**Kick-off: AC servo motor for feed axes**

A builder of small machining centres wants its feed motors made under contract, to its own fit. It takes 6,000 a year. One version serves level and hanging axes, driven directly or by a toothed belt.

**Ratings**
- 8 N m continuous at standstill, in still air at 40 °C; 24 N m peak.
- 2,000 rpm, with 1.4 kW there.
- 700 N across the middle of the shaft end, together with 250 N along it. Bearing rating life under both is at least 15,000 h at 2,000 rpm.
- With the power off, the motor holds 8 N m.
- The feed must stay even at creep speed, or it marks the work.

**Fit**
- Flange with the spigot and bolt circle of FF115 in IEC 60072: 95 mm spigot, 3 mm high, and four 9 mm holes on a 115 mm circle. The M8 screws go in from the motor's side.
- Plain shaft end, 19 by 40 mm.
- Behind the flange there is a pocket 360 mm long, 130 mm wide and 170 mm high, cables not counted.
- At most 13 kg, since one fitter lifts it into place.

**Electrical**
- The amplifier exists: block commutation, 200 V DC link, 10 A continuous and 30 A peak. It needs a three-phase tachogenerator voltage, three rotor position signals 120 electrical degrees apart, and a thermistor signal. It also switches 24 V for the holding function.
- Power cable of 6 to 11 mm and a 12-pin M23 signal connector, both leaving towards the flange. The 24 V cable, 4 to 7 mm, leaves at the side.

**Surroundings and service**
- Coolant spray and fine chips: IP64.
- Speed and position sensing must be adjustable and replaceable without opening the drive end.

**Cost**
- Factory cost of no more than 400 euros at this volume.

## Design

**A torque constant with little choice**

The amplifier gives 10 A and the axis wants 8 N m, so I need 0.8 N m per ampere. At 2,000 rpm (209 rad/s) that induces about 167 V of the 200 V available. A weaker motor misses the torque, and a much stronger one runs out of voltage.

I take six poles and 18 slots, with nine full-pitch coils of 29 turns, three to a phase. Two phases conduct at a time, which puts 348 conductors in the field. With 0.65 T in the gap, a 120 mm stack and a 30 mm radius, 348 × 0.65 × 0.12 × 0.03 gives 0.814 N m per ampere. Each turn is two 0.8 mm wires, and the 58 wires, 0.88 mm over the enamel, fill 74% of a coil head 7.8 mm thick.

The magnets decide the length. Ferrite is cheap, but even if its full 0.4 T or so reached the gap, the stack would grow to 195 mm and the motor to 399 mm behind the flange. The pocket is 360 mm. So I pay for samarium cobalt tiles, 3 mm thick, glued to the rotor under a glass bandage. The rotor is then 58.5 mm across in a 60 mm bore.

Creep speed asks for little cogging. Skewing the stator would lean the slots through which the coils are drawn. I skew the rotor instead: four short cores, each turned 5° from the last, together cover one 20° slot pitch. The field in the cores is nearly steady, so they can be sintered rather than laminated.

**Room for the flange screws, and what fills it**

The body is 112 mm square. Its rounded corners reach 71 mm from the axis, and the mounting holes lie at 57.5 mm. A straight body would bury them. So the front shield has an eight-sided neck, which leaves 32 mm between flange and body. The ends of the rods that clamp the body stand into that space and leave 26.9 mm, enough to put in an M8 x 20 hexagon screw, 25.3 mm long with its head.

The neck is hollow, and the holding brake goes there and into the front of the housing. It is a bought permanent-magnet brake of 9 N m that holds without current. Behind the rear bearing it would stand in the way of the sensing, which must be reached from the rear. The price is that replacing it means drawing the rotor.

The front bearing is a 6204 and takes the axial load: a circlip holds its inner ring against a shoulder, and a retainer clamps its outer ring. The bearings stand 244 mm apart, so 700 N at the middle of the shaft end puts 700 × 283/244 = 812 N on the front one. Along the axis come 250 N, 70 N from the wave washer and about 33 N of rotor weight on a hanging axis. The equivalent load is about 1,055 N, and with a rating of 13.5 kN the life is some 17,000 h. A 6004, with the same bore but only about 10 kN, would reach some 8,000 h. At the rear a 6203 is enough. It slides against the wave washer, because the aluminium body grows more than the shaft.

The shaft is C45. At the front circlip groove, 19 mm across, the bending stress is 700 × 32/673 = 33 MPa before the notch is counted. Even if the groove's sharp corners made that four times as much, 132 MPa, C45 bears some 250 MPa in lasting rotating bending.

**Holding steel fast in hot aluminium**

The cost aim settles the body. Milling shields and terminal box from block needs no dies, but every motor would pay for the neck, windows and pads again. At 6,000 a year I put the money into die-casting tools and machine only seats, joints and holes. The housing is different: 194 mm of barrel with 1.5° of draft would lose 5 mm a side, and the wall is only about 3.5 mm at the stack. It is extruded in 6063, sawn and bored from both ends.

The 240 stamped laminations are shrunk in by 0.09 mm. Aluminium outgrows steel by about 11 millionths per kelvin, so the grip is gone after 0.09/(105 × 0.000011) = 78 K. I therefore keep two 30 mm lands to centre the stack and fill the 60 mm between them with epoxy. That is 19,800 mm² of bond, good for about 2,000 N m at 2 MPa. A key only sets the angle.

Four M4 tie rods clamp the shields and housing. At 1.8 kN each, friction in the joints holds 4 × 1,800 × 0.15 × 0.055 = 59 N m, against the 24 N m peak. Heat tightens the rods further.

**Leads, sensing and coolant**

The terminal box stands on the rear shield, where the casting can have windows for the leads and the extrusion needs none. The brake's leads must then pass the stack. Outside the body they would need two more seals, so they run in a 4 mm glass-epoxy conduit along the bore and through a hole behind one tooth. That hole leaves a bridge of 1 mm at the rim of each lamination.

The rear end carries the sensing. A six-pole ring turns in a small wound stator and gives the tachogenerator voltage. A second ring passes three Hall latches, 40° apart, which is 120 electrical degrees. Latches beside the main magnets would sit in the heat and stray field of the winding. Stator and board share one carrier, whose slots allow 8° either way for timing. Three thermistor beads, one on each phase, catch a stall in any rotor position.

O-rings in 1.2 mm grooves, squeezed 20%, seal the three body joints. The gaskets under box and lid are squeezed from 2 to 1.5 mm against metal stops, which also carry the earth. The shaft has an FKM lip seal, and the face screws have copper rings.

**Putting it together**

The wound stack goes in from the rear, then the conduit, the rear shield and the tie rods. The rotor comes complete with brake, retainer and bearings, and is lowered in from the front. The brake's gap is set by a picked shim before the front bearing goes on. Front shield and seal follow, then the sensing, box, cover, terminals and lid. For service, four screws free the rear cover. The board and carrier then come out from behind.

**Against the brief**

- **8 N m continuous:** missed in still air, and the weakest point. The current suffices, since 8 N m takes 9.8 A. But two phases of 0.58 Ω in series, half as much again when hot, then lose about 168 W, and the brake, held off by its current, adds 16 W. The body's four sides, with their rounded corners, have 0.117 m², so at 70 K, with the body at 110 °C, they would have to shed 22 W/m²K. That is more than still air readily takes, and the flange must carry part of it. The coils must be rewound, with 0.9 mm wires for those of 0.8 mm: 8 N m then loses 133 W, or 149 W with the brake. That is 18 W/m²K, where a painted body sheds about 15, so the flange and the rear cover must still carry some 26 W, which a stronger brake may raise; whether they can has to be worked out. Their heads grow from 7.8 to about 8.7 mm, where they now cross with some 0.1 mm to spare, and that room has to be worked out.
- **24 N m peak:** 0.814 × 30 = 24.4 N m by calculation, where 28 turns would stop at 23.6 N m; to be tested with the real gap flux.
- **2,000 rpm and 1.4 kW:** 170 V induced and 8.2 A × 1.74 Ω in the hot winding make about 184 V of 200 V, or 181 V once rewound. The further drop at commutation and the heating are to be tested.
- **Shaft loads:** met in shaft and bearings. The front shield's 3.5 mm web is to be tested.
- **Bearing life:** met, at about 17,000 h, but only with a 6204 rated at 13.5 kN. Some makers give 12.8 kN, which would make it 14,900 h, so the parts list names the rating. The grease's life is to be tested.
- **Holding:** missed for hanging axes. The brake's rating is 9 N m against 8 N m, to be tested hot. If it slips, a hanging axis falls on whoever reaches under it, and the trade wants 1.3 times the load. The brake must hold 1.3 × 8 = 10.4 N m hot, and one too wide for the neck needs a longer housing to stand in. Which brake, and how much longer, has to be worked out.
- **Even creep:** to be tested.
- **Flange and shaft end:** met, with M8 x 20 hexagon screws.
- **Pocket:** met as drawn, at 324 mm long, 118 mm wide over the brake's gland and 153 mm high. The thicker coil heads and the stronger brake must stay within the 36 mm left behind it.
- **Mass:** estimated at 11.3 to 11.8 kg against 13 kg, before some 0.25 kg more copper in the rewound coils and whatever the stronger brake adds; to be weighed.
- **Amplifier signals and cables:** all provided for; signal levels to be tested.
- **IP64:** to be tested.
- **Sensing service:** met, from the rear.
- **Cost:** not costed, which must be done against the 400 euros before release. The castings, the extrusion, the stamped sheets and the sintered cores serve it; the magnets and the gauged brake shim work against it.

**A brake that could let go, and coils too hot**

The model that follows still has the 9 N m brake and the coils of 0.8 mm wire. Both hold up its release: any motor may end up on a hanging axis, and the coils' heat decides the continuous torque.

design.py (build123d, millimetres) builds the pieces and their assembly, and ends with product, the parts list, where each made piece names the folder of its shop programs. Its other words: bodies: what moves as one, the first standing still; joins: how the copies of a body hold; joints: a tree, each at 0 in the pose drawn; cables: drawn only; order: each copy with the way it comes from, and how far; show: about six seconds of the product at work; part_of: the larger machine; yearly: how many are made in a year; spec: the ratings, loads, sizes and flows of such a product; drives: what moves each axis. Part 1 of 3:

FILE: design.py
"""Round pieces are built about Z, which points from the flange to the rear, with Y up. A station is a distance behind the flange face."""
import math
from functools import cache

from build123d import *


# Body and its stations
BODY, BODY_R = 112, 20
HALF = BODY / 2
PLATE_AT, HOUSING_AT, REAR_AT, COVER_AT, END_AT = 40, 47, 241, 302, 324
HOUSING_L, REAR_L, COVER_L = REAR_AT - HOUSING_AT, COVER_AT - REAR_AT, END_AT - COVER_AT
CORNERS, SIDES = (45, 135, 225, 315), (0, 90, 180, 270)
TIE_R, TIE_L, TIE_AT = 64, 215, 34.5
LEAD_IN, CAST_STOCK, CAST_R, DRAFT = 0.5, 0.5, 0.6, 1.5
RAMP = 20  # the lead-in of the shaft's low steps, over which the seal's lip and the press fits pass
CLEAR = {3: 3.4, 4: 4.5}
PITCH = {3: 0.5, 4: 0.7, 5: 0.8, 6: 1}
REGISTER_D, REGISTER_BORE, O_RING_BORE = 108, 103, 105  # the three spigots that centre the body's pieces
SLIP = 0.03  # play of a register, taken off the spigot
CORD, GROOVE_W, GROOVE_DEEP, GROOVE_LAND, REGISTER_L = 1.5, 2, 1.2, 1.4, 4.8  # O-rings on the registers

# Front shield. Flange FF115 and shaft end 19 x 40 to IEC 60072
FLANGE, FLANGE_T, FLANGE_TRIM = 102, 8, 136
SPIGOT_D, SPIGOT_H, MOUNT_R, MOUNT_D = 95, 3, 57.5, 9
RECESS_R, RECESS_AT, WEB_T, HUB_R, HUB_AT = 44, 7, 3.5, 19.5, 2
FACE_RIBS, FACE_RIB_W, FACE_SCREW_R, FACE_LEAD = 8, 2.6, 27, 9
FACE_RING = (8, 4.2, 1)  # copper rings seal the face screws
FACE_BOSS, HUB_STEP = (11.6, 8.6, 1.8), (24, 1.2)  # the collars round the face screws: outside, inside, height; the step round the hub: radius, height
MOUNT_SEAT_AT, MOUNT_SEAT_FROM, MOUNT_SEAT_R, MOUNT_SEAT_W, MOUNT_SINK = 7.6, 49.5, 25, 3, 0.4  # flat seats for 16 mm washers behind the flange's corners
SEAM = 0.5
NECK_R, NECK_KNEE, NECK_FLARE, NECK_WALL = 46.7, (48, 31.5), 53, 3
GUSSET_W, GUSSET_AT = 4, 13
SEAL_D, SEAL_W, SEAL_AT, SEAL_LIP_D = 28, 4, 2.5, 23
SEAL_TRACK_D, SEAL_TRACK_END = 19.9, 8.5  # 20 h11 to DIN 3760, and under the bearing's bore, so that the bearing passes without scoring it
FRONT_BEARING, FRONT_BEARING_AT = (20, 47, 14, 28.6), 12  # 6204-2Z: bore, outside, width, inner ring
NEST_R, NEST_END, NEST_RELIEF = 28, 27.5, (39, 10)  # the boss ends short of the retainer, which so clamps the bearing
NECK_ROOM_R, RELIEF_R, RELIEF_AT = 49.4, 45.8, 7  # inside the neck, and the cores behind the flange's sides

# Stator
STATOR_D, STATOR_BORE, SHEET_T, SHEETS, SHRINK = 105, 60, 0.5, 240, 0.09
# The stack is shrunk in and bonded. Its epoxy cures at 150 C and fills the gap that the housing opens there, so the seat is under pressure
# at every working temperature. Between the two lands lie 19,800 mm2 of bond line: 2,000 N m and 39 kN at 2 MPa, against a peak of 24 N m
BOND_D, BOND_LAND = STATOR_D + 0.2, 30
STACK_L, STACK_AT = SHEETS * SHEET_T, 115.5
STACK_MIDDLE, STACK_END = STACK_AT + STACK_L / 2, STACK_AT + STACK_L
SLOTS, POLES = 18, 6
STATOR_SLOT = dict(mouth=2.4, shoulder=31.5, tooth=5, centre=40.5)
STACK_KEY, STACK_KEY_R, KEY_PLAY = (4, 4, 20), 49.7, 0.04  # DIN 6885: it clocks the stack in the housing
LINER_T, LINER_OUT, LINER_PLAY, WEDGE = 0.25, 3, 0.02, (5.4, 1, 1)  # the wedge: width, thickness, corners
COIL_OUT, BUNDLE_D, COIL_SPAN = 3.5, 7.8, 360 / POLES
TAPE_T, LACING_D = 0.2, 0.8  # each head is taped, so two layers part the phases where they cross
TAPED_D = BUNDLE_D + 2 * TAPE_T
CROSSING, LACING_LOOP = (20.5, 40.1, 10.3), (2.9, 6)  # where two heads cross: angle, radius, rise; the tie there: half its straight, its bend
HEAD_ARCH = [(-30, 40.3, 0), (-30, 40.3, 12), (-30, 61, 3), (38, 61, 39), (-20, 25, 3), (30, 40.3, 13), (30, 40.3, 0)]  # angle, radius, rise
STATOR_TURN = 90  # the conduit lies on top, and the key below
THERMISTOR, THERMISTOR_COILS = (3, 10), (5, 6, 7)  # one bead on each of U, V and W

# Housing, inside
HOUSING_BORE, HOUSING_SKIN, HOUSING_RING_R, HOUSING_HOLLOW_FROM, ROD_PORT_D, ROD_PORT_WALL = 103, 2.5, 55.8, 25, 4.6, 2
ROD_SINK_D = 5.6  # the lead-in of each hole that a tie rod enters
CONDUIT, CONDUIT_AT, GLUE = (4, 3.4, 180), 56, 0.03  # it carries the brake's leads along the bore, past the armature and through the stack
CONDUIT_R, CONDUIT_HOLE = (HOUSING_BORE - CONDUIT[0]) / 2 - GLUE, CONDUIT[0] + 0.2  # the bore is turned, so that the conduit on it meets its hole in the stack

# Shaft, inside
END_D, END_L, END_TAP = 19, 40, (6, 16)
BRAKE_SEAT_D, COLLAR_D, CORE_SEAT_D, SHOULDER_D, TACHO_SEAT_D = 25, 31, 28, 22, 12
COLLAR_AT, TACHO_HUB_AT, SHAFT_END_AT, TAIL_TAP = 83.5, 273, 300, (5, 11.5)
BEARING_PRESS, BRAKE_PRESS, CORE_PRESS = 0.01, 0.03, 0.04
REAR_BEARING, REAR_BEARING_AT = (17, 40, 12, 24.4), 257  # 6203-2Z
CIRCLIP = {  # DIN 471: thickness, groove diameter, groove width, lug, back, plier hole, lug width, gap
    17: (1, 16.2, 1.1, 3.8, 2.3, 1.7, 3.4, 3.3), 20: (1.2, 19, 1.3, 4, 2.6, 2, 4, 3.6), 25: (1.2, 23.9, 1.3, 4.4, 3, 2, 4, 4.2)}
BRAKE_KEY, BRAKE_KEY_AT = (8, 7, 20, 4, 3.3), 70  # DIN 6885: width, height, length, depth in the shaft, depth in the hub
TACHO_KEY, TACHO_KEY_AT = (4, 4, 10, 2.5, 1.8), 279.5
WAVE = (39.6, 33.2, 0.5, 1.9)  # outside, inside, thickness, working height; 3.55 free

# Rotor
CORE_D, CORES, SKEW_STEP, CORE_RIB = 51.8, 4, 5, (1.6, 1.2)
CORE_HOLE_R, CORE_HOLE_D = 20, 4.5
CORE_L = STACK_L / CORES
MAGNET_T, BANDAGE_T = 3, 0.35
BALANCE_D, BALANCE_BORE, BALANCE_T = 52, CORE_SEAT_D - 0.02, 5  # tighter than the cores, since brass grows more with heat

# Bearing retainer and brake
RETAINER_D, RETAINER_T, RETAINER_AT, RETAINER_BORE, RETAINER_NOSE_BORE, RETAINER_PILOT = 64, 4, 28, 33, 40, (38, 2)
BRAKE_D, BRAKE_L, BRAKE_GAP, BRAKE_TAP, BRAKE_HUB_AT = 80, 24, 0.3, 11, 57
BRAKE_AT = RETAINER_AT + RETAINER_T
# The hub is pressed on against the first shim, which sets the gap. That shim is picked, and the gap gauged, before the bearing goes on:
# the retainer's nose is then held flush with the shaft's shoulder, where the bearing will hold it
SHIM = (35, 25.1, 0.5)  # DIN 988, with its D12 bore, one at each end of the brake's hub
DOWEL, DOWEL_AT, DOWEL_TURN, DOWEL_HOLE, DOWEL_BOSS_R = (3, 16), 20, 45, 3.1, 3.2  # fast in the retainer, it clocks shield and brake
BRAKE_SOCKET_AT, BRAKE_FLAT = 39.5, 39.5  # the socket's mouth stands before the housing, and its foot on a flat
BRAKE_HUB_END, BRAKE_CLIP_END = COLLAR_AT - SHIM[2], BRAKE_HUB_AT - SHIM[2]

# Rear shield and cover, measured from their front faces
FEEDBACK_ROOM_R, WALL_AT, WALL_T, CAST_SKIN, CORNER_BOSS_R, CORE_DRAFT = 53.6, 29, 4, 2.3, 4, 1
SPIGOT_HOLLOW, SEAT_HOLLOW = (54.7, 20.8), (56, 24)  # the corners' hollows: inner radius, and where they begin
REAR_NEST_R, REAR_NEST_AT, SHAFT_WAY_D = 23.5, 15, 30
PILOT_WALL, PILOT_H = 2.3, 2.5
COVER_WALL, COVER_DRAFT, COVER_EDGE, COVER_SINK = 2.6, 1.2, 2, (7.6, 4.5)
PRY_NOTCH, PRY_R, PRY_TURNS = (7, 1.5), 68.3, CORNERS[2:]  # for a screwdriver, under the cover's lower corners and outside of its O-ring
WINDOW_W, WINDOWS = 26, ((19, 27), (35, 46))  # the leads' ways into the box
PLUG_AT, PLUG_DROP, PLUG_HEAD, PLUG_THREAD, PLUG_SLOT, PLUG_SINK_D, PLUG_RING = 255, 9, (13, 1.5), (10, 1, 5.5), (1.5, 1), 14, (13.5, 10.2, 1)
PLUG_RELIEF, PLUG_PAD = 1.5, (49, 17, 6)  # the pad inside: its distance from the axis, width, and start

# Tachogenerator and rotor position sensor
TACHO_D, TACHO_BORE, TACHO_SHEETS, TACHO_AT = 60, 34, 20, 283
TACHO_L = TACHO_SHEETS * SHEET_T
TACHO_MIDDLE = TACHO_AT + TACHO_L / 2
TACHO_SLOT = dict(mouth=1.4, shoulder=18.2, tooth=3.4, centre=24)
TACHO_LINER_T, TACHO_LINER_OUT, TACHO_WEDGE = 0.2, 1.5, (2.5, 0.5, 0.5)
TACHO_HEAD = (18.8, 27.2, 6.2)  # inner radius, outer radius, height
TACHO_NOTCH = (2.04, 28.6)  # width, root: a pin in the carrier clocks the stack, so that a tooth lies in line with each Hall sensor
TACHO_MAGNET, POSITION_MAGNET = (33, 26, 8), (33, 23, 3)
TACHO_MAGNET_AT, POSITION_MAGNET_AT, TACHO_NOSE_D, TACHO_COLLAR_D, TACHO_SHIELD_T = 284, 298, 20, 29, 2
TACHO_HUB_END = POSITION_MAGNET_AT + POSITION_MAGNET[2]
CARRIER_AT = REAR_AT + WALL_AT + WALL_T
CARRIER_L, CARRIER_R, CARRIER_BACK_BORE, CARRIER_FLANGE = 28.5, 33, 57, (45.5, 3)
CARRIER_SCREW_R, CARRIER_SCREWS, TIMING = 40.5, (60, 180, 300), 8
BOARD_D, BOARD_BORE, BOARD_T, BOARD_FLAT, BOARD_SCREW_R, BOARD_SCREWS, BOARD_HOLE = 75, 18, 1.6, 29, 33.5, (30, 150, 270), 3.2
BOARD_AT = CARRIER_AT + CARRIER_L
HALL_R, HALL_ANGLES = 14, (230, 270, 310)  # 120 electrical degrees apart
SOCKET, SOCKET_PLUG = (6, 9.4, 6.4), (4, 10.5, 5.4, 7.5)  # Molex DuraClik: width beyond the outer pins, length, height, and how deep the plug goes in
BRAKE_SOCKET_SIZE, BRAKE_PLUG = (5.9, 6, 5.5), (3.8, 6.8, 4.5, 4.8)  # the brake's own pair, likewise
SOCKET_PITCH, BRAKE_PITCH = 2, 3
BOARD_SOCKETS = {"Hall": (11, (0, 28), 0), "Tacho": (4, (35.5, 0), -90), "Thermistor": (2, (-19, 28), 0)}  # ways, middle of the mouth, turn

# Terminal box: its origin is the middle of its foot, X to the rear and Z up
BOX_AT, BOX_L, BOX_W, BOX_H, BOX_R, BOX_LEAN, BOX_BAND, BOX_WALL = 283.5, 60, 80, 31, 4, 7, 1.5, 3
GASKET_T, GASKET_SET, GASKET_EYE, GASKET_BAND = 2, 1.5, 6, 4  # free and squeezed thickness, the eyes round the lid's screws, and the band under the box
BOX_STOP_D, LID_STOP, LID_BOSS, GASKET_PLAY, GASKET_LIP = 7.5, 2.8, 4.7, 0.2, 1.3  # metal stops set the squeeze and carry the earth
ENTRY_Z, ENTRY_Y, FRONT_PAD_W, SIDE_PAD_W, REAR_PAD_W = 14.5, 17.5, 68, 27, 24
REDUCER, REDUCER_KNURL, REDUCER_THREAD, REDUCER_SEAL = (29, 2.2), (48, 0.5), (22.5, 6), 23  # the knurled ring under the power gland
LID_SCREW, LID_H, LID_LIP, LID_NOTCH, LID_WALL = (25, 35), 7, 0.4, (5.2, 4.5), 2.5
BOX_SCREWS = [(x, y) for x in (-18.5, 8.5) for y in (-17.5, 17.5)]
FLOOR_WINDOW = (REAR_AT + WINDOWS[0][0] + 1 - BOX_AT, REAR_AT + WINDOWS[1][1] - BOX_AT)
EARTH_AT, EARTH_H = (-12, 27), 11
TERMINAL_X, TERMINAL_Z, TERMINAL_SIZE, TERMINAL_PAD, TERMINAL_SCREW_Y = 12.5, 9, (12, 68, 8.5), 1.5, 31
STUD_X, STUD_Y, STUD_PITCH, STUD_SEAT, LUG_T, LUG_REACH, LUG_TUBE = 2.5, 4, 15, 7.5, 1.6, 14, 4.2
STUDS = [STUD_Y + k * STUD_PITCH for k in (1, 0, -1)]  # U, V, W
BARRIER_T, BARRIER_H, BARRIER_OUT, TERMINAL_DECK, TERMINAL_EAR = 1.9, 23, 3, 3, 5  # each stud's cell reaches past its lugs, and takes a 12 mm socket
BRAKE_BLOCK, BRAKE_BLOCK_Y = (18, 8, 12), -24  # the brake's own terminals
BRAKE_BLOCK_ENTRY, BRAKE_BLOCK_DEEP = (5, 2, 2.6), 8  # x, y, diameter
POWER_GLAND = dict(d=20.4, thread=7, flats=24, high=23.5, hexagon=6, cable=11)  # Pg 13.5, DIN 40430
BRAKE_GLAND = dict(d=15.2, thread=7, flats=19, high=22, hexagon=5.5, cable=7)  # Pg 9, DIN 40430
PG_PITCH, GLAND_RING = 1.41, 0.6
CONNECTOR_BASE, CONNECTOR_RING, CONNECTOR_SHELL, CONNECTOR_INSERT_D = (28, 14), (28.4, 5), (23, 20.6, 27), 16  # M23, twelve pins

# Rating plate and label
RATING, RATING_AT, RATING_UP, RATING_PINS = (73, 26, 0.5), 86.3, 23, (-31.7, 31.7)
LABEL_D, LABEL_T, LABEL_AT = 21, 0.1, 59.5

LOW = (Align.CENTER, Align.CENTER, Align.MIN)
HIGH = (Align.CENTER, Align.CENTER, Align.MAX)


def tan(degrees):
    return math.tan(math.radians(degrees))


def polar(radius, degrees):
    return radius * math.cos(math.radians(degrees)), radius * math.sin(math.radians(degrees))


def round_about(radius, angles, z=0):
    return [(*polar(radius, a), z) for a in angles]


def outline(points, plane=Plane.XZ):
    """A closed sketch through points; a third number rounds that corner."""
    with BuildSketch(plane) as sketch:
        Polygon(*[p[:2] for p in points], align=None)
        for x, y, radius in [p for p in points if len(p) == 3]:
            fillet(sketch.vertices().sort_by_distance((x, y, 0))[0], radius)
    return sketch.sketch


def ring(outside, inside, height, edge=0):
    with BuildPart() as part:
        with BuildSketch():
            Circle(outside / 2)
            Circle(inside / 2, mode=Mode.SUBTRACT)
        extrude(amount=height)
        if edge:
            chamfer(part.edges().filter_by(GeomType.CIRCLE), edge)
    return part.part


def tapped(d, thread, depth, pitch=None):
    """The room of a blind tapped hole, from z = 0 downward, ending in the drill's point."""
    core = (d - (pitch or PITCH[d])) / 2
    with BuildPart() as room:
        revolve(outline([(0, 1), (d / 2, 1), (d / 2, -thread), (core, -thread), (core, -depth), (0, -depth - core / tan(59))]), Axis.Z)
    return room.part


def drilled(d, depth):
    """The room of a plain blind hole, from z = 0 downward."""
    with BuildPart() as room:
        revolve(outline([(0, 0), (d / 2, 0), (d / 2, -depth), (0, -depth - d / 2 / tan(59))]), Axis.Z)
    return room.part


def countersink(d):
    """The lead-in of a hole, from z = 0 downward."""
    with BuildPart() as room:
        Cone(0, d / 2, d / 2, align=HIGH)
    return room.part


def register(face, way):
    """The outside of a spigot with its O-ring groove, from the joint face to its tip."""
    r, root, near, far = (REGISTER_D - SLIP) / 2, REGISTER_D / 2 - GROOVE_DEEP, face + way * GROOVE_LAND, face + way * (GROOVE_LAND + GROOVE_W)
    tip = face + way * REGISTER_L
    return [(r, face), (r, near), (root, near), (root, far), (r, far), (r, tip - way * LEAD_IN), (r - LEAD_IN, tip)]


def corner_room(z, skin, inner, boss, start, tip, root):
    """The hollow in one corner of the body, between the skin, the round wall and the boss of the tie rod."""
    with BuildSketch(Plane.XY.offset(z)) as room:
        RectangleRounded(BODY - 2 * skin, BODY - 2 * skin, BODY_R - skin)
        with Locations((start, start)):
            Rectangle(BODY, BODY, align=Align.MIN, mode=Mode.INTERSECT)
        Circle(inner, mode=Mode.SUBTRACT)
        with Locations(polar(TIE_R + boss, 45)):
            SlotCenterToCenter(2 * boss, 2 * boss, rotation=45, mode=Mode.SUBTRACT)
        fillet([v for v in room.vertices() if min(v.X, v.Y) < start + 0.01], tip)
        fillet([v for v in room.vertices() if abs(abs(v.X - v.Y) / math.sqrt(2) - boss) < 0.01 and math.hypot(v.X, v.Y) > TIE_R + 1], root)
    return room.sketch


def corner_core(z0, z1, hollow, boss, lean=CORE_DRAFT, blind=False):
    """That hollow as the die forms it, narrowing from z0 to z1."""
    (inner, start), less = hollow, abs(z1 - z0) * tan(CORE_DRAFT)
    with BuildPart() as core:
        loft([corner_room(z0, CAST_SKIN, inner, boss, start, 1.3, 1.5),
              corner_room(z1, CAST_SKIN + abs(z1 - z0) * tan(lean), inner + less, boss + less, start + less, 1.3 - less, 1.5 - less)], ruled=True)
        if blind:
            fillet(core.faces().sort_by(Axis.Z)[-1].edges(), CAST_R)
    return core.part


def cast_spigot(face, way):
    """A register with its stock for turning."""
    tail = REGISTER_D / 2 + 0.4
    return outline([(0, face), (tail + 0.2, face), (tail, face + way * REGISTER_L), (0, face + way * REGISTER_L)])


# ---------------------------------------------------------------- front shield

def slanted_faces(profile):
    """All that lies within the four slanted faces of the neck; profile: their distance from the axis at each station."""
    both = profile + [(-p[0], *p[1:]) for p in profile[::-1]]
    with BuildPart() as prism:
        extrude(outline(both, Plane.XZ.rotated((0, 0, 45))), amount=BODY, both=True)
        extrude(outline(both, Plane.XZ.rotated((0, 0, 135))), amount=BODY, both=True, mode=Mode.INTERSECT)
    return prism.part


def face_recess():
    """The eight pockets between the ribs of the flange face."""
    top, lean = -SPIGOT_H - CAST_STOCK, tan(3)
    with BuildPart() as recess:
        revolve(outline([(0, top), (RECESS_R, top), (RECESS_R - (RECESS_AT - top) * lean, RECESS_AT, 1.5),
                         (HUB_R + (RECESS_AT - HUB_AT) * lean, RECESS_AT, 1), (HUB_R, HUB_AT), (0, HUB_AT)]), Axis.Z)
        crest, root = FACE_RIB_W / 2, FACE_RIB_W / 2 + (RECESS_AT + 1 - HUB_AT) * tan(4)
        for k in range(FACE_RIBS):
            across = Plane.YZ.rotated((0, 0, (k + 0.5) * 360 / FACE_RIBS)).offset(HUB_R - 1)
            rib = outline([(-crest, HUB_AT + 0.3, 0.8), (crest, HUB_AT + 0.3, 0.8), (root, RECESS_AT + 1), (-root, RECESS_AT + 1)], across)
            extrude(rib, amount=RECESS_R, dir=across.z_dir, mode=Mode.SUBTRACT)
        step, high = HUB_STEP
        revolve(outline([(0, RECESS_AT - high), (step - 0.2, RECESS_AT - high, 0.5), (step + 0.2, RECESS_AT + 1), (0, RECESS_AT + 1)]), Axis.Z, mode=Mode.SUBTRACT)
        outside, inside, high = FACE_BOSS
        with Locations(round_about(FACE_SCREW_R, SIDES, RECESS_AT)):
            Cone(outside / 2 - 0.2, outside / 2, high, align=HIGH, mode=Mode.SUBTRACT)
            Cone(inside / 2 + 0.2, inside / 2, high, align=HIGH)
    return recess.part


def front_room():
    """The room in the neck, round the bearing's boss."""
    floor, mouth = RECESS_AT + WEB_T, HOUSING_AT + REGISTER_L + CAST_STOCK
    nest_top, seat = NEST_END + CAST_STOCK, FRONT_BEARING[1] / 2 - 0.35
    with BuildPart() as room:
        revolve(outline([(0, floor), (RELIEF_R - 0.4, floor), (RELIEF_R, RELIEF_AT, 0.9), (NECK_ROOM_R - (mouth - RELIEF_AT) * tan(DRAFT), RELIEF_AT, 0.9), (NECK_ROOM_R, mouth), (0, mouth)]), Axis.Z)
        add(slanted_faces([(NECK_R - NECK_WALL - 0.2, RELIEF_AT - 1), (NECK_KNEE[0] - NECK_WALL, NECK_KNEE[1] + 1, 4), (NECK_FLARE, HOUSING_AT - 2), (NECK_FLARE, mouth + 1)]), mode=Mode.INTERSECT)
        with BuildSketch(Plane.XY.offset(nest_top)) as boss:
            Circle(NEST_R)
            with Locations(round_about(FACE_SCREW_R, SIDES)):
                Circle(4.2)
            with Locations(polar(FACE_SCREW_R, DOWEL_TURN)):
                Circle(DOWEL_BOSS_R)
            fillet([v for v in boss.vertices() if abs(math.hypot(v.X, v.Y) - NEST_R) < 0.01 and abs(v.X * v.Y) > 1], 2)
        extrude(amount=floor - nest_top - 1, taper=-2.3, mode=Mode.SUBTRACT)
        relief, at = NEST_RELIEF[0] / 2, NEST_RELIEF[1]
        revolve(outline([(0, at), (relief - 0.2, at), (relief, FRONT_BEARING_AT + 0.4), (seat - 0.42, FRONT_BEARING_AT + 0.4), (seat, nest_top), (0, nest_top)]), Axis.Z)
        revolve(outline([(0, SEAL_AT + SEAL_W - 0.4), (SEAL_LIP_D / 2 - 0.2, SEAL_AT + SEAL_W - 0.4), (SEAL_LIP_D / 2, at), (0, at)]), Axis.Z)
    return room.part


@cache
def front_shield_casting():
    face, back = -CAST_STOCK, HOUSING_AT + CAST_STOCK
    with BuildPart() as casting:
        # plate and flange: their inner faces are cones, which gives the slides their draft
        revolve(outline([(0, PLATE_AT - 0.3), (NECK_R, PLATE_AT - 0.3), (TIE_R - 4.2, PLATE_AT), (BODY, PLATE_AT), (BODY, back), (0, back)]), Axis.Z)
        with BuildPart():  # the eight-sided neck
            add(slanted_faces([(NECK_R + 1.5, FLANGE_T - 1), (NECK_R + 1.5, FLANGE_T + 0.1), (NECK_R, FLANGE_T + 1.2, 2), (*NECK_KNEE, 4), (NECK_FLARE + 0.6, PLATE_AT + 1)]))
            Box(FLANGE, FLANGE, 2 * BODY, mode=Mode.INTERSECT)
        fillet([e for e in casting.edges() if abs(e.center().Z - PLATE_AT + 0.2) < 0.2 and math.hypot((e @ 0.5).X, (e @ 0.5).Y) < TIE_R - 6], 1.5)
        with BuildPart(mode=Mode.INTERSECT) as body:  # the plate's rear edge is broken, which gives the seam
            with BuildSketch():
                RectangleRounded(BODY, BODY, BODY_R)
            extrude(amount=back)
            chamfer(body.faces().sort_by(Axis.Z)[-1].edges(), SEAM + CAST_STOCK)
        with BuildPart():
            rim = FLANGE_TRIM / 2 + 1
            revolve(outline([(0, face), (rim, face), (rim, FLANGE_T - 0.3), (NECK_R - 1, FLANGE_T + 0.3), (0, FLANGE_T + 0.3)]), Axis.Z)
            with BuildSketch(Plane.XY.offset(face)) as flange:
                Rectangle(FLANGE, FLANGE)
                Circle(FLANGE_TRIM / 2, mode=Mode.INTERSECT)
                fillet(flange.vertices(), 2)
            extrude(amount=PLATE_AT, mode=Mode.INTERSECT)
        with BuildPart(mode=Mode.PRIVATE) as gusset:
            foot = FLANGE / 2
            extrude(outline([(foot - 1, GUSSET_AT), (foot, GUSSET_AT), (HALF, PLATE_AT - 0.3), (HALF, PLATE_AT + 1), (foot - 1, PLATE_AT + 1)]), amount=GUSSET_W, both=True)
            extrude(outline([(foot - 1, -GUSSET_W / 2 - 0.4), (HALF + 1, -GUSSET_W / 2 + 0.1), (HALF + 1, GUSSET_W / 2 - 0.1), (foot - 1, GUSSET_W / 2 + 0.4)], Plane.XY),
                    amount=back, dir=(0, 0, 1), mode=Mode.INTERSECT)
        with PolarLocations(0, 4):
            add(gusset.part)
        spigot = SPIGOT_D / 2 + 0.4
        revolve(outline([(0, -SPIGOT_H - CAST_STOCK), (spigot, -SPIGOT_H - CAST_STOCK), (spigot + 0.2, face), (0, face)]), Axis.Z)
        revolve(cast_spigot(back, 1), Axis.Z)
        add(face_recess(), mode=Mode.SUBTRACT)
        add(front_room(), mode=Mode.SUBTRACT)
        with Locations(round_about(FACE_SCREW_R, SIDES, RECESS_AT)):  # cored leads for the drill
            Cone(2, 1.6, FACE_LEAD, align=LOW, mode=Mode.SUBTRACT)
        revolve(outline([(0, HUB_AT), (SEAL_D / 2 - 0.35, HUB_AT), (SEAL_D / 2 - 0.6, SEAL_AT + SEAL_W - 0.4), (0, SEAL_AT + SEAL_W - 0.4)]), Axis.Z, mode=Mode.SUBTRACT)
    return casting.part


FRONT_FACE = [(RECESS_R - 1, -SPIGOT_H), (SPIGOT_D / 2 - LEAD_IN, -SPIGOT_H), (SPIGOT_D / 2, LEAD_IN - SPIGOT_H), (SPIGOT_D / 2, 0), (BODY, 0)]
SEAL_SEAT = [(SEAL_D / 2 + LEAD_IN, HUB_AT), (SEAL_D / 2, HUB_AT + LEAD_IN), (SEAL_D / 2, SEAL_AT + SEAL_W), (SEAL_LIP_D / 2 - 1, SEAL_AT + SEAL_W)]
FRONT_SEAT = [(FRONT_BEARING[1] / 2 + LEAD_IN, NEST_END), (FRONT_BEARING[1] / 2, NEST_END - LEAD_IN), (FRONT_BEARING[1] / 2, FRONT_BEARING_AT), (NEST_RELIEF[0] / 2 - 1, FRONT_BEARING_AT)]
DOWEL_DEEP = NEST_END - DOWEL_AT + 1


def make_front_shield():
    tip = HOUSING_AT + REGISTER_L
    with BuildPart() as shield:
        add(front_shield_casting())
        revolve(outline(FRONT_FACE + [(BODY, -10), (RECESS_R - 1, -10)]), Axis.Z, mode=Mode.SUBTRACT)
        revolve(outline(SEAL_SEAT + [(SEAL_LIP_D / 2 - 1, 0), (SEAL_D / 2 + LEAD_IN, 0)]), Axis.Z, mode=Mode.SUBTRACT)
        revolve(outline([(BODY, HOUSING_AT), *register(HOUSING_AT, 1), (RECESS_R, tip), (RECESS_R, tip + 5), (BODY, tip + 5)]), Axis.Z, mode=Mode.SUBTRACT)
        revolve(outline([(NEST_R + 6, NEST_END), *FRONT_SEAT, (FRONT_SEAT[-1][0], NEST_END + 2), (NEST_R + 6, NEST_END + 2)]), Axis.Z, mode=Mode.SUBTRACT)
        with Locations(round_about(MOUNT_R, CORNERS, -1)):
            Cylinder(MOUNT_D / 2, FLANGE_T + 4, align=LOW, mode=Mode.SUBTRACT)
        with Locations([Location(p, (180, 0, 0)) for p in round_about(MOUNT_R, CORNERS)]):
            add(countersink(MOUNT_D + 2 * MOUNT_SINK), mode=Mode.SUBTRACT)
        with Locations(round_about(MOUNT_SEAT_FROM + MOUNT_SEAT_R, CORNERS, MOUNT_SEAT_AT)):
            Cylinder(MOUNT_SEAT_R, MOUNT_SEAT_W, align=LOW, mode=Mode.SUBTRACT)
        with Locations(round_about(FACE_SCREW_R, SIDES, HUB_AT)):
            Cylinder(CLEAR[4] / 2, NEST_END, align=LOW, mode=Mode.SUBTRACT)
        with Locations(round_about(TIE_R, CORNERS, PLATE_AT - 1)):
            Cylinder(CLEAR[4] / 2, 10, align=LOW, mode=Mode.SUBTRACT)
        with Locations(round_about(TIE_R, CORNERS, HOUSING_AT)):
            add(countersink(ROD_SINK_D), mode=Mode.SUBTRACT)
        with Locations((*polar(FACE_SCREW_R, DOWEL_TURN), NEST_END)):
            add(drilled(DOWEL_HOLE, DOWEL_DEEP), mode=Mode.SUBTRACT)
    return shield.part


# ---------------------------------------------------------------- housing

@cache
def housing_section(bore=HOUSING_BORE):
    with BuildSketch() as section:
        RectangleRounded(BODY, BODY, BODY_R)
        Circle(bore / 2, mode=Mode.SUBTRACT)
        with PolarLocations(0, 4):
            add(corner_room(0, HOUSING_SKIN, HOUSING_RING_R, ROD_PORT_D / 2 + ROD_PORT_WALL, HOUSING_HOLLOW_FROM, 1, 0.6), mode=Mode.SUBTRACT)
        with Locations(round_about(TIE_R, CORNERS)):  # the ports clock the housing on the tie rods
            Circle(ROD_PORT_D / 2, mode=Mode.SUBTRACT)
    return section.sketch


def register_seat(face, way):
    """The bore for a spigot, with the lead-in for its O-ring."""
    r, floor = REGISTER_D / 2, face + way * SEAT_L
    return [(r + 0.4, face), (r, face + way), (r, floor), (HOUSING_BORE / 2 - 1, floor)]


SEAT_L = REGISTER_L + 0.2
FRONT_REGISTER = register_seat(0, 1)
BOND_AT, BOND_END = STACK_AT + BOND_LAND - HOUSING_AT, STACK_END - BOND_LAND - HOUSING_AT
STATOR_SEAT = [*register_seat(HOUSING_L, -1)[:-1], (STATOR_D / 2 + 0.3, HOUSING_L - SEAT_L), (STATOR_D / 2, HOUSING_L - SEAT_L - 0.3),
               (STATOR_D / 2, BOND_END), (BOND_D / 2, BOND_END - SHEET_T), (BOND_D / 2, BOND_AT + SHEET_T), (STATOR_D / 2, BOND_AT),
               (STATOR_D / 2, STACK_AT - HOUSING_AT), (HOUSING_BORE / 2 - 1, STACK_AT - HOUSING_AT)]
HOUSING_KEYWAY = (STACK_KEY[0] + KEY_PLAY, STACK_KEY_R + STACK_KEY[1] + 0.1)  # it ends inside the registers' bores, so the O-rings don't cross it
DRIVE_SCREW = (2, 4)


def make_housing():
    with BuildPart() as housing:
        extrude(housing_section(), amount=HOUSING_L)
        for seat in (FRONT_REGISTER, STATOR_SEAT):
            revolve(outline(seat + [(seat[-1][0], seat[0][1])]), Axis.Z, mode=Mode.SUBTRACT)
        Box(*HOUSING_KEYWAY, HOUSING_L, align=(Align.CENTER, Align.MAX, Align.MIN), mode=Mode.SUBTRACT)
        with Locations([Location(p, (180, 0, 0)) for p in round_about(TIE_R, CORNERS)]):
            add(countersink(ROD_SINK_D), mode=Mode.SUBTRACT)
        with Locations([Location((-HALF, RATING_UP, RATING_AT + x - HOUSING_AT), (0, 90, 0)) for x in RATING_PINS]):
            Cylinder(DRIVE_SCREW[0] / 2, DRIVE_SCREW[1], align=LOW, mode=Mode.SUBTRACT)
    return housing.part


# ---------------------------------------------------------------- rear shield and cover

WALL_BACK = WALL_AT + WALL_T
REAR_SEAT_END = REAR_BEARING_AT + REAR_BEARING[2] + WAVE[3] - REAR_AT
COVER_SCREW_SEAT = COVER_L - COVER_SINK[1]
REAR_PARTING = REAR_SEAT_END - 0.4
REAR_SEAT_R = REAR_BEARING[1] / 2 + 0.01  # the outer ring slides
REAR_SEAT = [(REAR_SEAT_R + LEAD_IN, REAR_NEST_AT), (REAR_SEAT_R, REAR_NEST_AT + LEAD_IN), (REAR_SEAT_R, REAR_SEAT_END), (SHAFT_WAY_D / 2 - 1, REAR_SEAT_END)]
COVER_SEAT = register_seat(REAR_L, -1)
PILOT_R = (TACHO_D - SLIP) / 2
PILOT = [(PILOT_R - PILOT_WALL - 1, WALL_BACK + PILOT_H), (PILOT_R - 0.3, WALL_BACK + PILOT_H), (PILOT_R, WALL_BACK + PILOT_H - 0.3), (PILOT_R, WALL_BACK), (CARRIER_FLANGE[0] + 1, WALL_BACK)]
TIE_TAP, COVER_TAP = (9.7, 11.5), (8.7, 10.5)  # thread, drilled depth
TIE_SINK_D, BOX_TAP_DEPTH, CARRIER_BOSS_H = 4.8, 10, 3.5


def rear_rooms():
    """The winding's room in front of the bearing wall, and the feedback's room behind it."""
    mouth, back, floor = -REGISTER_L - CAST_STOCK, REAR_L + CAST_STOCK, WALL_BACK + 0.4
    nest, seat, step = REAR_NEST_AT, REAR_SEAT_R - 0.35, REAR_PARTING
    with BuildPart() as front:
        revolve(outline([(0, mouth), (REGISTER_BORE / 2, mouth), (REGISTER_BORE / 2 - (WALL_AT - mouth) * tan(CORE_DRAFT), WALL_AT, 1), (REAR_NEST_R + 0.6, WALL_AT, 1.5),
                         (REAR_NEST_R, nest), (seat, nest), (seat - 0.4, step, CAST_R), (0, step)]), Axis.Z)
        with Locations(round_about(CARRIER_SCREW_R, CARRIER_SCREWS, WALL_AT - CARRIER_BOSS_H)):
            Cone(4.2, 4.7, CARRIER_BOSS_H + 1, align=LOW, mode=Mode.SUBTRACT)
        with BuildSketch(Plane.XY.offset(PLUG_PAD[2])):
            with Locations((-PLUG_PAD[0], -PLUG_DROP)):
                RectangleRounded(10, PLUG_PAD[1], 2, align=(Align.MAX, Align.CENTER))
        extrude(amount=WALL_AT + 1 - PLUG_PAD[2], taper=-CORE_DRAFT, mode=Mode.SUBTRACT)
    with BuildPart() as rear:
        top = WALL_BACK + PILOT_H + 0.4
        revolve(outline([(0, step), (SHAFT_WAY_D / 2, step), (SHAFT_WAY_D / 2 + 0.3, floor), (PILOT_R - PILOT_WALL - 0.2, floor, CAST_R), (PILOT_R - PILOT_WALL, top), (PILOT_R + 0.3, top),
                         (PILOT_R + 0.5, floor, CAST_R), (FEEDBACK_ROOM_R - (back - floor) * tan(DRAFT), floor, 1), (FEEDBACK_ROOM_R, back), (0, back)]), Axis.Z)
    return front.part, rear.part


def rear_windows():
    """The ways from both rooms up into the terminal box."""
    with BuildPart() as windows:
        with BuildSketch(Plane.ZX.offset(HALF)):
            for start, end in WINDOWS:
                with Locations(((start + end) / 2, 0)):
                    RectangleRounded(end - start, WINDOW_W, 3)
        extrude(amount=-10.5, taper=3)
    return windows.part


@cache
def rear_shield_casting():
    face, back = -CAST_STOCK, REAR_L + CAST_STOCK
    with BuildPart() as casting:
        with BuildSketch(Plane.XY.offset(face)):
            RectangleRounded(BODY, BODY, BODY_R)
        extrude(amount=back - face)
        revolve(cast_spigot(face, -1), Axis.Z)
        add(rear_rooms(), mode=Mode.SUBTRACT)
        with PolarLocations(0, 4):  # the cores of both halves meet
            add(corner_core(face, REAR_PARTING, SPIGOT_HOLLOW, CORNER_BOSS_R), mode=Mode.SUBTRACT)
            add(corner_core(back, REAR_PARTING, SEAT_HOLLOW, CORNER_BOSS_R), mode=Mode.SUBTRACT)
        add(rear_windows(), mode=Mode.SUBTRACT)
    return casting.part


BOX_TAPS = [(y, HALF, BOX_AT + x - REAR_AT) for x, y in BOX_SCREWS]
PLUG_PLACE = (-HALF, -PLUG_DROP, PLUG_AT - REAR_AT)
PLUG_SINK = PLUG_HEAD[1] + PLUG_RING[2]


def make_rear_shield():
    with BuildPart() as shield:
        add(rear_shield_casting())
        revolve(outline([(BODY, 0), *register(0, -1), (RECESS_R, -REGISTER_L), (RECESS_R, -10), (BODY, -10)]), Axis.Z, mode=Mode.SUBTRACT)
        revolve(outline(REAR_SEAT + [(REAR_SEAT[-1][0], REAR_NEST_AT)]), Axis.Z, mode=Mode.SUBTRACT)
        revolve(outline([(BODY, REAR_L), *COVER_SEAT, (COVER_SEAT[-1][0], REAR_L + 2), (BODY, REAR_L + 2)]), Axis.Z, mode=Mode.SUBTRACT)
        revolve(outline(PILOT + [(PILOT[-1][0], WALL_BACK + 5), (PILOT[0][0], WALL_BACK + 5)]), Axis.Z, mode=Mode.SUBTRACT)
        with Locations([Location(p, (180, 0, 0)) for p in round_about(TIE_R, CORNERS)]):
            add(tapped(4, *TIE_TAP), mode=Mode.SUBTRACT)
            add(countersink(TIE_SINK_D), mode=Mode.SUBTRACT)
        with Locations(round_about(TIE_R, CORNERS, REAR_L)):
            add(tapped(4, *COVER_TAP), mode=Mode.SUBTRACT)
        with Locations(round_about(CARRIER_SCREW_R, CARRIER_SCREWS, WALL_BACK)):
            Cylinder(2, 10, align=HIGH, mode=Mode.SUBTRACT)
        with Locations([Location(p, (-90, 0, 0)) for p in BOX_TAPS]):
            Cylinder(2, BOX_TAP_DEPTH, align=HIGH, mode=Mode.SUBTRACT)
        with Locations(Location(PLUG_PLACE, (0, 90, 0))):
            Cylinder(PLUG_SINK_D / 2, PLUG_SINK, align=LOW, mode=Mode.SUBTRACT)
            Cylinder(PLUG_THREAD[0] / 2, 12, align=LOW, mode=Mode.SUBTRACT)
    return shield.part


def pry_notches():
    (wide, high), face = PRY_NOTCH, -CAST_STOCK
    with BuildPart() as notches:
        with BuildSketch(Plane.XY.offset(face)):
            for angle in PRY_TURNS:
                with Locations(Location(polar(PRY_R - 0.2, angle), angle)):
                    RectangleRounded(6, wide + 0.4, 1, align=(Align.MIN, Align.CENTER))
        extrude(amount=high - face, taper=5)
    return notches.part


@cache
def rear_cover_casting():
    face, bore, floor = -CAST_STOCK, REGISTER_BORE / 2, COVER_L - COVER_WALL
    with BuildPart() as casting:
        with BuildSketch(Plane.XY.offset(face)):
            RectangleRounded(BODY, BODY, BODY_R)
        extrude(amount=COVER_L - face, taper=COVER_DRAFT)
        fillet(casting.faces().sort_by(Axis.Z)[-1].edges(), COVER_EDGE)
        revolve(cast_spigot(face, -1), Axis.Z)
        revolve(outline([(0, face - REGISTER_L), (bore, face - REGISTER_L), (bore - (floor - face + REGISTER_L) * tan(DRAFT), floor, 1.5), (0, floor)]), Axis.Z, mode=Mode.SUBTRACT)
        with PolarLocations(0, 4):
            add(corner_core(face, floor, SPIGOT_HOLLOW, COVER_SINK[0] / 2 + 1.7, COVER_DRAFT, blind=True), mode=Mode.SUBTRACT)
        with Locations(round_about(TIE_R, CORNERS, COVER_SCREW_SEAT)):  # cored holes for the screws
            Cone(CLEAR[4] / 2 + 0.5, CLEAR[4] / 2, COVER_SCREW_SEAT - face, align=HIGH, mode=Mode.SUBTRACT)
            Cone(COVER_SINK[0] / 2, COVER_SINK[0] / 2 + 0.3, COVER_SINK[1], align=LOW, mode=Mode.SUBTRACT)
        add(pry_notches(), mode=Mode.SUBTRACT)
    return casting.part


def make_rear_cover():
    with BuildPart() as cover:
        add(rear_cover_casting())
        revolve(outline([(BODY, 0), *register(0, -1), (RECESS_R, -REGISTER_L), (RECESS_R, -10), (BODY, -10)]), Axis.Z, mode=Mode.SUBTRACT)
    return cover.part


def make_plug():
    """z = 0 is the underside of the head."""
    r, (d, pitch, length) = PLUG_HEAD[0] / 2, PLUG_THREAD
    with BuildPart() as plug:
        revolve(outline([(0, -length), (d / 2 - 0.7, -length), (d / 2, 0.7 - length), (d / 2, -PLUG_RELIEF), (d / 2 - 0.7, -PLUG_RELIEF), (d / 2 - 0.7, 0), (r, 0),
                         (r, PLUG_HEAD[1] - 0.3), (r - 0.3, PLUG_HEAD[1]), (0, PLUG_HEAD[1])]), Axis.Z)
        with Locations((0, 0, PLUG_HEAD[1])):
            Box(2 * r + 2, *PLUG_SLOT, align=HIGH, mode=Mode.SUBTRACT)
    return plug.part


# ---------------------------------------------------------------- stator

def slot_radius(slot):
    return slot["centre"] * math.sin(math.pi / SLOTS) - slot["tooth"] / 2


def slot_corner(slot, start, less=0):
    """Where a slot's flank begins at x = start, and where it runs into the round bottom."""
    half, radius = 180 / SLOTS, slot_radius(slot) - less
    x, y = polar(radius, 90 + half)
    return (start, y - (slot["centre"] + x - start) * tan(half)), (slot["centre"] + x, y)


def slot_shape(slot, start, less=0):
    """A round-bottomed slot between parallel teeth, along +X."""
    (x0, y0), (x1, y1) = slot_corner(slot, start, less)
    with BuildSketch() as shape:
        with BuildLine():
            Polyline((x1, y1), (x0, y0), (x0, -y0), (x1, -y1))
            ThreePointArc((x1, -y1), (slot["centre"] + slot_radius(slot) - less, 0), (x1, y1))
        make_face()
    return shape.sketch


def lamination_sheet(outside, bore, slot):
    with BuildSketch() as sheet:
        Circle(outside / 2)
        Circle(bore / 2, mode=Mode.SUBTRACT)
        with PolarLocations(0, SLOTS, start_angle=180 / SLOTS):
            add(slot_shape(slot, slot["shoulder"]), mode=Mode.SUBTRACT)
        with PolarLocations(slot["shoulder"] - 1, SLOTS, start_angle=180 / SLOTS):
            Rectangle(4, slot["mouth"], mode=Mode.SUBTRACT)
    return sheet.sketch


def make_stator_lamination():
    with BuildPart() as lamination:
        with BuildSketch():
            add(lamination_sheet(STATOR_D + SHRINK, STATOR_BORE, STATOR_SLOT))
            with Locations((CONDUIT_R, 0)):  # the way of the brake's leads
                Circle(CONDUIT_HOLE / 2, mode=Mode.SUBTRACT)
            with Locations((-STACK_KEY_R, 0)):
                Rectangle(STACK_KEY[1], STACK_KEY[0] + KEY_PLAY, align=(Align.MAX, Align.CENTER), mode=Mode.SUBTRACT)
        extrude(amount=SHEET_T)
    return lamination.part


LINER_SET_BACK, LINER_L, TACHO_LINER_L = 0.1, STACK_L + 2 * LINER_OUT, TACHO_L + 2 * TACHO_LINER_OUT


def liner_section(slot, thick):
    (x0, y0), (x1, y1) = slot_corner(slot, slot["shoulder"] + LINER_SET_BACK, LINER_PLAY)
    dx, dy = polar(thick, 180 / SLOTS - 90)
    bottom = slot["centre"] + slot_radius(slot) - LINER_PLAY
    with BuildSketch() as section:
        with BuildLine():
            for side in (1, -1):
                Polyline((x1, side * y1), (x0, side * y0), (x0 + dx, side * (y0 + dy)), (x1 + dx, side * (y1 + dy)))
            ThreePointArc((x1, -y1), (bottom, 0), (x1, y1))
            ThreePointArc((x1 + dx, -y1 - dy), (bottom - thick, 0), (x1 + dx, y1 + dy))
        make_face()
    return section.sketch


def make_slot_liner():
    with BuildPart() as liner:
        extrude(liner_section(STATOR_SLOT, LINER_T), amount=LINER_L, dir=(0, 0, 1))
    return liner.part


def wedge_strip(length, width, thick, radius):
    with BuildPart() as wedge:
        with BuildSketch():
            RectangleRounded(length, width, radius)
        extrude(amount=thick)
    return wedge.part


def make_slot_wedge():
    return wedge_strip(LINER_L, *WEDGE)


def head_arch(way):
    """The middle line of a coil's head: it climbs outside of one neighbour and comes down inside of the other."""
    return Edge.make_bezier(*[(*polar(r, way * a), way * (STACK_L / 2 + COIL_OUT + rise)) for a, r, rise in HEAD_ARCH])


def make_coil():
    """29 turns of two wires, over one pole pitch. Its middle is at z = 0."""
    with BuildPart() as coil:
        with BuildSketch():
            with PolarLocations(0, 2, start_angle=-COIL_SPAN / 2, angular_range=COIL_SPAN, endpoint=True):
                add(slot_shape(STATOR_SLOT, STATOR_SLOT["shoulder"] + WEDGE[1], LINER_T + 2 * LINER_PLAY))
        extrude(amount=STACK_L / 2 + COIL_OUT + 0.3, both=True)
        for way in (1, -1):
            arch = head_arch(way)
            with BuildSketch(Plane(arch @ 0, z_dir=arch % 0)):
                Circle(BUNDLE_D / 2)
            sweep(path=arch)
    return coil.part


def make_head_tape():
    """The tape round one head, from leg to leg."""
    arch = head_arch(1).trim(0.008, 0.992)
    with BuildPart() as tape:
        with BuildSketch(Plane(arch @ 0, z_dir=arch % 0)):
            Circle(TAPED_D / 2)
            Circle(BUNDLE_D / 2 + LINER_PLAY, mode=Mode.SUBTRACT)
        sweep(path=arch)
    return tape.part


def make_conduit():
    return ring(*CONDUIT)


def make_thermistor():
    with BuildPart() as bead:
        Cylinder(THERMISTOR[0] / 2, THERMISTOR[1], rotation=(90, 0, 0))
        fillet(bead.edges().filter_by(GeomType.CIRCLE), 1)
    return bead.part


# ---------------------------------------------------------------- rotor

FRONT_SHOULDER_AT = FRONT_BEARING_AT + FRONT_BEARING[2]
CORE_SEAT_AT, CORE_SEAT_END = STACK_AT - BALANCE_T, STACK_END + BALANCE_T
REAR_CLIP_AT = REAR_BEARING_AT + REAR_BEARING[2]
SHAFT_STEPS = [  # diameter, from, to
    (END_D + BEARING_PRESS, -END_L, 0), (SEAL_TRACK_D, 0, SEAL_TRACK_END), (FRONT_BEARING[0] + BEARING_PRESS, SEAL_TRACK_END, FRONT_SHOULDER_AT),
    (BRAKE_SEAT_D - 0.02, FRONT_SHOULDER_AT, BRAKE_HUB_AT), (BRAKE_SEAT_D + BRAKE_PRESS, BRAKE_HUB_AT, COLLAR_AT),
    (COLLAR_D, COLLAR_AT, CORE_SEAT_AT), (CORE_SEAT_D + CORE_PRESS, CORE_SEAT_AT, CORE_SEAT_END), (SHOULDER_D, CORE_SEAT_END, REAR_BEARING_AT),
    (REAR_BEARING[0] + BEARING_PRESS, REAR_BEARING_AT, TACHO_HUB_AT), (TACHO_SEAT_D - 0.02, TACHO_HUB_AT, SHAFT_END_AT)]
SHAFT_GROOVES = [(20, FRONT_BEARING_AT - CIRCLIP[20][2]), (25, BRAKE_CLIP_END - CIRCLIP[25][2]), (17, REAR_CLIP_AT)]  # circlip, from
SHAFT_KEYS = [(BRAKE_KEY, BRAKE_KEY_AT, BRAKE_SEAT_D), (TACHO_KEY, TACHO_KEY_AT, TACHO_SEAT_D)]
END_DRILL, TAIL_DRILL, END_CENTRE_D, TAIL_CENTRE_D = 21, 13, 8.6, 6.4


def shaft_profile(steps=SHAFT_STEPS):
    """The outside from front to rear, with a lead-in on each step."""
    points = []
    for k, (d, start, end) in enumerate(steps):
        before, after = steps[k - 1][0] if k else 0, steps[k + 1][0] if k + 1 < len(steps) else 0
        first, last = 1 if k == 0 else LEAD_IN, LEAD_IN
        if 0 < d - before < 2 * LEAD_IN:
            points += [(d / 2, start + (d - before) / 2 / tan(RAMP))]
        else:
            points += [(d / 2 - first, start), (d / 2, start + first)] if before < d else [(d / 2, start)]
        points += [(d / 2, end - last), (d / 2 - last, end)] if after < d else [(d / 2, end)]
    return points

def make_shaft():
    with BuildPart() as shaft:
        revolve(outline([(0, -END_L), *shaft_profile(), (0, SHAFT_END_AT)]), Axis.Z)
        for size, start in SHAFT_GROOVES:
            with Locations((0, 0, start)):
                add(ring(size + 2, CIRCLIP[size][1], CIRCLIP[size][2]), mode=Mode.SUBTRACT)
        for (width, _, length, depth, _), middle, d in SHAFT_KEYS:
            with BuildSketch(Plane.ZX.offset(d / 2 - depth)):
                with Locations((middle, 0)):
                    SlotOverall(length, width)
            extrude(amount=depth + 1, mode=Mode.SUBTRACT)
        for place, (d, thread), depth, centre in ((Location((0, 0, -END_L), (180, 0, 0)), END_TAP, END_DRILL, END_CENTRE_D), (Pos(Z=SHAFT_END_AT), TAIL_TAP, TAIL_DRILL, TAIL_CENTRE_D)):
            with Locations(place):  # centre holes with thread, DIN 332 D
                add(tapped(d, thread, depth), mode=Mode.SUBTRACT)
                Cone(0, centre / 2, centre / 2 / tan(30), align=HIGH, mode=Mode.SUBTRACT)
    return shaft.part


def rotor_core_blank(bore):
    with BuildPart() as core:
        with BuildSketch():
            Circle(CORE_D / 2)
            with PolarLocations(CORE_D / 2, POLES, start_angle=180 / POLES):  # the ribs place the magnets and take their torque
                RectangleRounded(2 * CORE_RIB[1], CORE_RIB[0], 0.4)
            Circle(bore / 2, mode=Mode.SUBTRACT)
            with PolarLocations(CORE_HOLE_R, POLES):  # under the poles' middles, for the pins of the jig that sets the skew
                Circle(CORE_HOLE_D / 2, mode=Mode.SUBTRACT)
        extrude(amount=CORE_L)
    return core.part


def make_rotor_core():
    with BuildPart() as core:
        add(rotor_core_blank(CORE_SEAT_D))
        chamfer(core.edges().filter_by(GeomType.CIRCLE).filter_by(lambda e: abs(e.radius - CORE_SEAT_D / 2) < 0.01), LEAD_IN)
    return core.part


def make_magnet():
    with BuildPart() as tile:
        with BuildSketch():
            Circle(CORE_D / 2 + MAGNET_T)
            Circle(CORE_D / 2 + GLUE, mode=Mode.SUBTRACT)
            apex = (CORE_RIB[0] / 2 + 0.05) / math.sin(math.pi / POLES)
            x, y = polar(CORE_D, 180 / POLES)
            Polygon((apex, 0), (apex + x, -y), (apex + x, y), align=None, mode=Mode.INTERSECT)
        extrude(amount=CORE_L - 0.2)
    return tile.part


def make_bandage():
    return ring(CORE_D + 2 * MAGNET_T + 2 * BANDAGE_T, CORE_D + 2 * MAGNET_T + 0.04, STACK_L)


def make_balance_ring():
    return ring(BALANCE_D, BALANCE_BORE, BALANCE_T, LEAD_IN)


RETAINER_NOSE, DOWEL_BORE = FRONT_SHOULDER_AT - RETAINER_AT, DOWEL[0] - 0.02
RETAINER_FRONT = [((FRONT_BEARING[1] - 0.05) / 2 - 0.3, RETAINER_NOSE), ((FRONT_BEARING[1] - 0.05) / 2, RETAINER_NOSE + 0.3), ((FRONT_BEARING[1] - 0.05) / 2, 0),
                  (RETAINER_D / 2 - 0.3, 0), (RETAINER_D / 2, 0.3)]
RETAINER_BACK = [(RETAINER_D / 2, RETAINER_T - 0.3), (RETAINER_D / 2 - 0.3, RETAINER_T), ((RETAINER_PILOT[0] - 0.05) / 2, RETAINER_T),
                 ((RETAINER_PILOT[0] - 0.05) / 2, RETAINER_T + RETAINER_PILOT[1] - 0.3), ((RETAINER_PILOT[0] - 0.05) / 2 - 0.3, RETAINER_T + RETAINER_PILOT[1])]
RETAINER_INSIDE = [(RETAINER_BORE / 2, RETAINER_T + RETAINER_PILOT[1]), (RETAINER_BORE / 2, 0), (RETAINER_NOSE_BORE / 2, 0), (RETAINER_NOSE_BORE / 2, RETAINER_NOSE)]


def make_bearing_retainer():
    with BuildPart() as retainer:
        revolve(outline(RETAINER_FRONT + RETAINER_BACK + RETAINER_INSIDE), Axis.Z)
        with Locations(round_about(FACE_SCREW_R, SIDES, RETAINER_T)):
            Hole(CLEAR[4] / 2)
        with Locations((*polar(FACE_SCREW_R, DOWEL_TURN), RETAINER_T)):
            Hole(DOWEL_BORE / 2)
    return retainer.part


def hub_keyway(key, d, length):
    with BuildPart() as way:
        Box(key[0] + 0.02, d / 2 + key[4], length, align=(Align.CENTER, Align.MIN, Align.MIN))
    return way.part


def make_brake_body():
    r, bore = BRAKE_D / 2, RETAINER_PILOT[0] / 2
    with BuildPart() as body:  # outer and inner pole, with the potted coil between them
        revolve(outline([(bore + LEAD_IN, 0), (r - 1, 0), (r, 1), (r, BRAKE_L), (r - 4, BRAKE_L), (r - 4, BRAKE_L - 1), (bore + 8, BRAKE_L - 1), (bore + 8, BRAKE_L), (bore, BRAKE_L), (bore, LEAD_IN)]), Axis.Z)
        with Locations([Location(p, (180, 0, 0)) for p in round_about(FACE_SCREW_R, SIDES)]):
            add(tapped(4, BRAKE_TAP, BRAKE_TAP + 2), mode=Mode.SUBTRACT)
        with Locations(Location((*polar(FACE_SCREW_R, DOWEL_TURN), 0), (180, 0, 0))):
            add(drilled(DOWEL_HOLE, DOWEL_AT + DOWEL[1] - BRAKE_AT + 1), mode=Mode.SUBTRACT)
            add(countersink(DOWEL_HOLE + 2 * LEAD_IN), mode=Mode.SUBTRACT)
        with Locations((0, BRAKE_FLAT, 0)):  # the socket's flat
            Box(BRAKE_D, 2, BRAKE_L, align=(Align.CENTER, Align.MIN, Align.MIN), mode=Mode.SUBTRACT)
    return body.part


def make_brake_armature():
    """Armature, spring disc and hub; z = 0 is the hub's front face."""
    face, length, bore = BRAKE_AT + BRAKE_L + BRAKE_GAP - BRAKE_HUB_AT, BRAKE_HUB_END - BRAKE_HUB_AT, BRAKE_SEAT_D / 2
    with BuildPart() as armature:
        revolve(outline([(bore + LEAD_IN, 0), (21, 0), (21, face), (BRAKE_D / 2, face), (BRAKE_D / 2, face + 4.5), (31, face + 4.5), (31, face + 9), (19, face + 9, 1),
                         (19, length - LEAD_IN), (19 - LEAD_IN, length), (bore + LEAD_IN, length), (bore, length - LEAD_IN), (bore, LEAD_IN)]), Axis.Z)
        add(hub_keyway(BRAKE_KEY, BRAKE_SEAT_D, length), mode=Mode.SUBTRACT)
    return armature.part


# ---------------------------------------------------------------- feedback

def tacho_hub_profile():
    """The outside, from the nose to the rear face."""
    seat, shield = (TACHO_MAGNET[1] - 2 * GLUE) / 2, POSITION_MAGNET_AT - TACHO_SHIELD_T
    pilot, shoulder = (POSITION_MAGNET[1] - 2 * GLUE) / 2, TACHO_MAGNET_AT + TACHO_MAGNET[2]
    points = [(TACHO_NOSE_D / 2 - LEAD_IN, TACHO_HUB_AT), (TACHO_NOSE_D / 2, TACHO_HUB_AT + LEAD_IN), (TACHO_NOSE_D / 2, TACHO_MAGNET_AT - 1), (seat - LEAD_IN, TACHO_MAGNET_AT - 1),
              (seat, TACHO_MAGNET_AT - LEAD_IN), (seat, shoulder), (TACHO_COLLAR_D / 2, shoulder), (TACHO_COLLAR_D / 2, shield), (POSITION_MAGNET[0] / 2, shield),
              (POSITION_MAGNET[0] / 2, POSITION_MAGNET_AT), (pilot, POSITION_MAGNET_AT), (pilot, TACHO_HUB_END - 0.3), (pilot - 0.3, TACHO_HUB_END)]
    return [(r, z - TACHO_HUB_AT) for r, z in points]


TACHO_HUB_L = TACHO_HUB_END - TACHO_HUB_AT


def make_tacho_hub():
    bore = TACHO_SEAT_D / 2
    with BuildPart() as hub:
        revolve(outline(tacho_hub_profile() + [(bore + 0.3, TACHO_HUB_L), (bore, TACHO_HUB_L - 0.3), (bore, LEAD_IN), (bore + LEAD_IN, 0)]), Axis.Z)
        add(hub_keyway(TACHO_KEY, TACHO_SEAT_D, TACHO_HUB_L), mode=Mode.SUBTRACT)
    return hub.part


def make_tacho_magnet():
    return ring(*TACHO_MAGNET)


def make_position_magnet():
    return ring(*POSITION_MAGNET)


def make_tacho_lamination():
    with BuildPart() as lamination:
        with BuildSketch():
            add(lamination_sheet(TACHO_D - 2 * GLUE, TACHO_BORE, TACHO_SLOT))
            with Locations((TACHO_NOTCH[1], 0)):
                Rectangle(3, TACHO_NOTCH[0], align=(Align.MIN, Align.CENTER), mode=Mode.SUBTRACT)
        extrude(amount=SHEET_T)
    return lamination.part


def make_tacho_liner():
    with BuildPart() as liner:
        extrude(liner_section(TACHO_SLOT, TACHO_LINER_T), amount=TACHO_LINER_L, dir=(0, 0, 1))
    return liner.part


def make_tacho_wedge():
    return wedge_strip(TACHO_LINER_L, *TACHO_WEDGE)
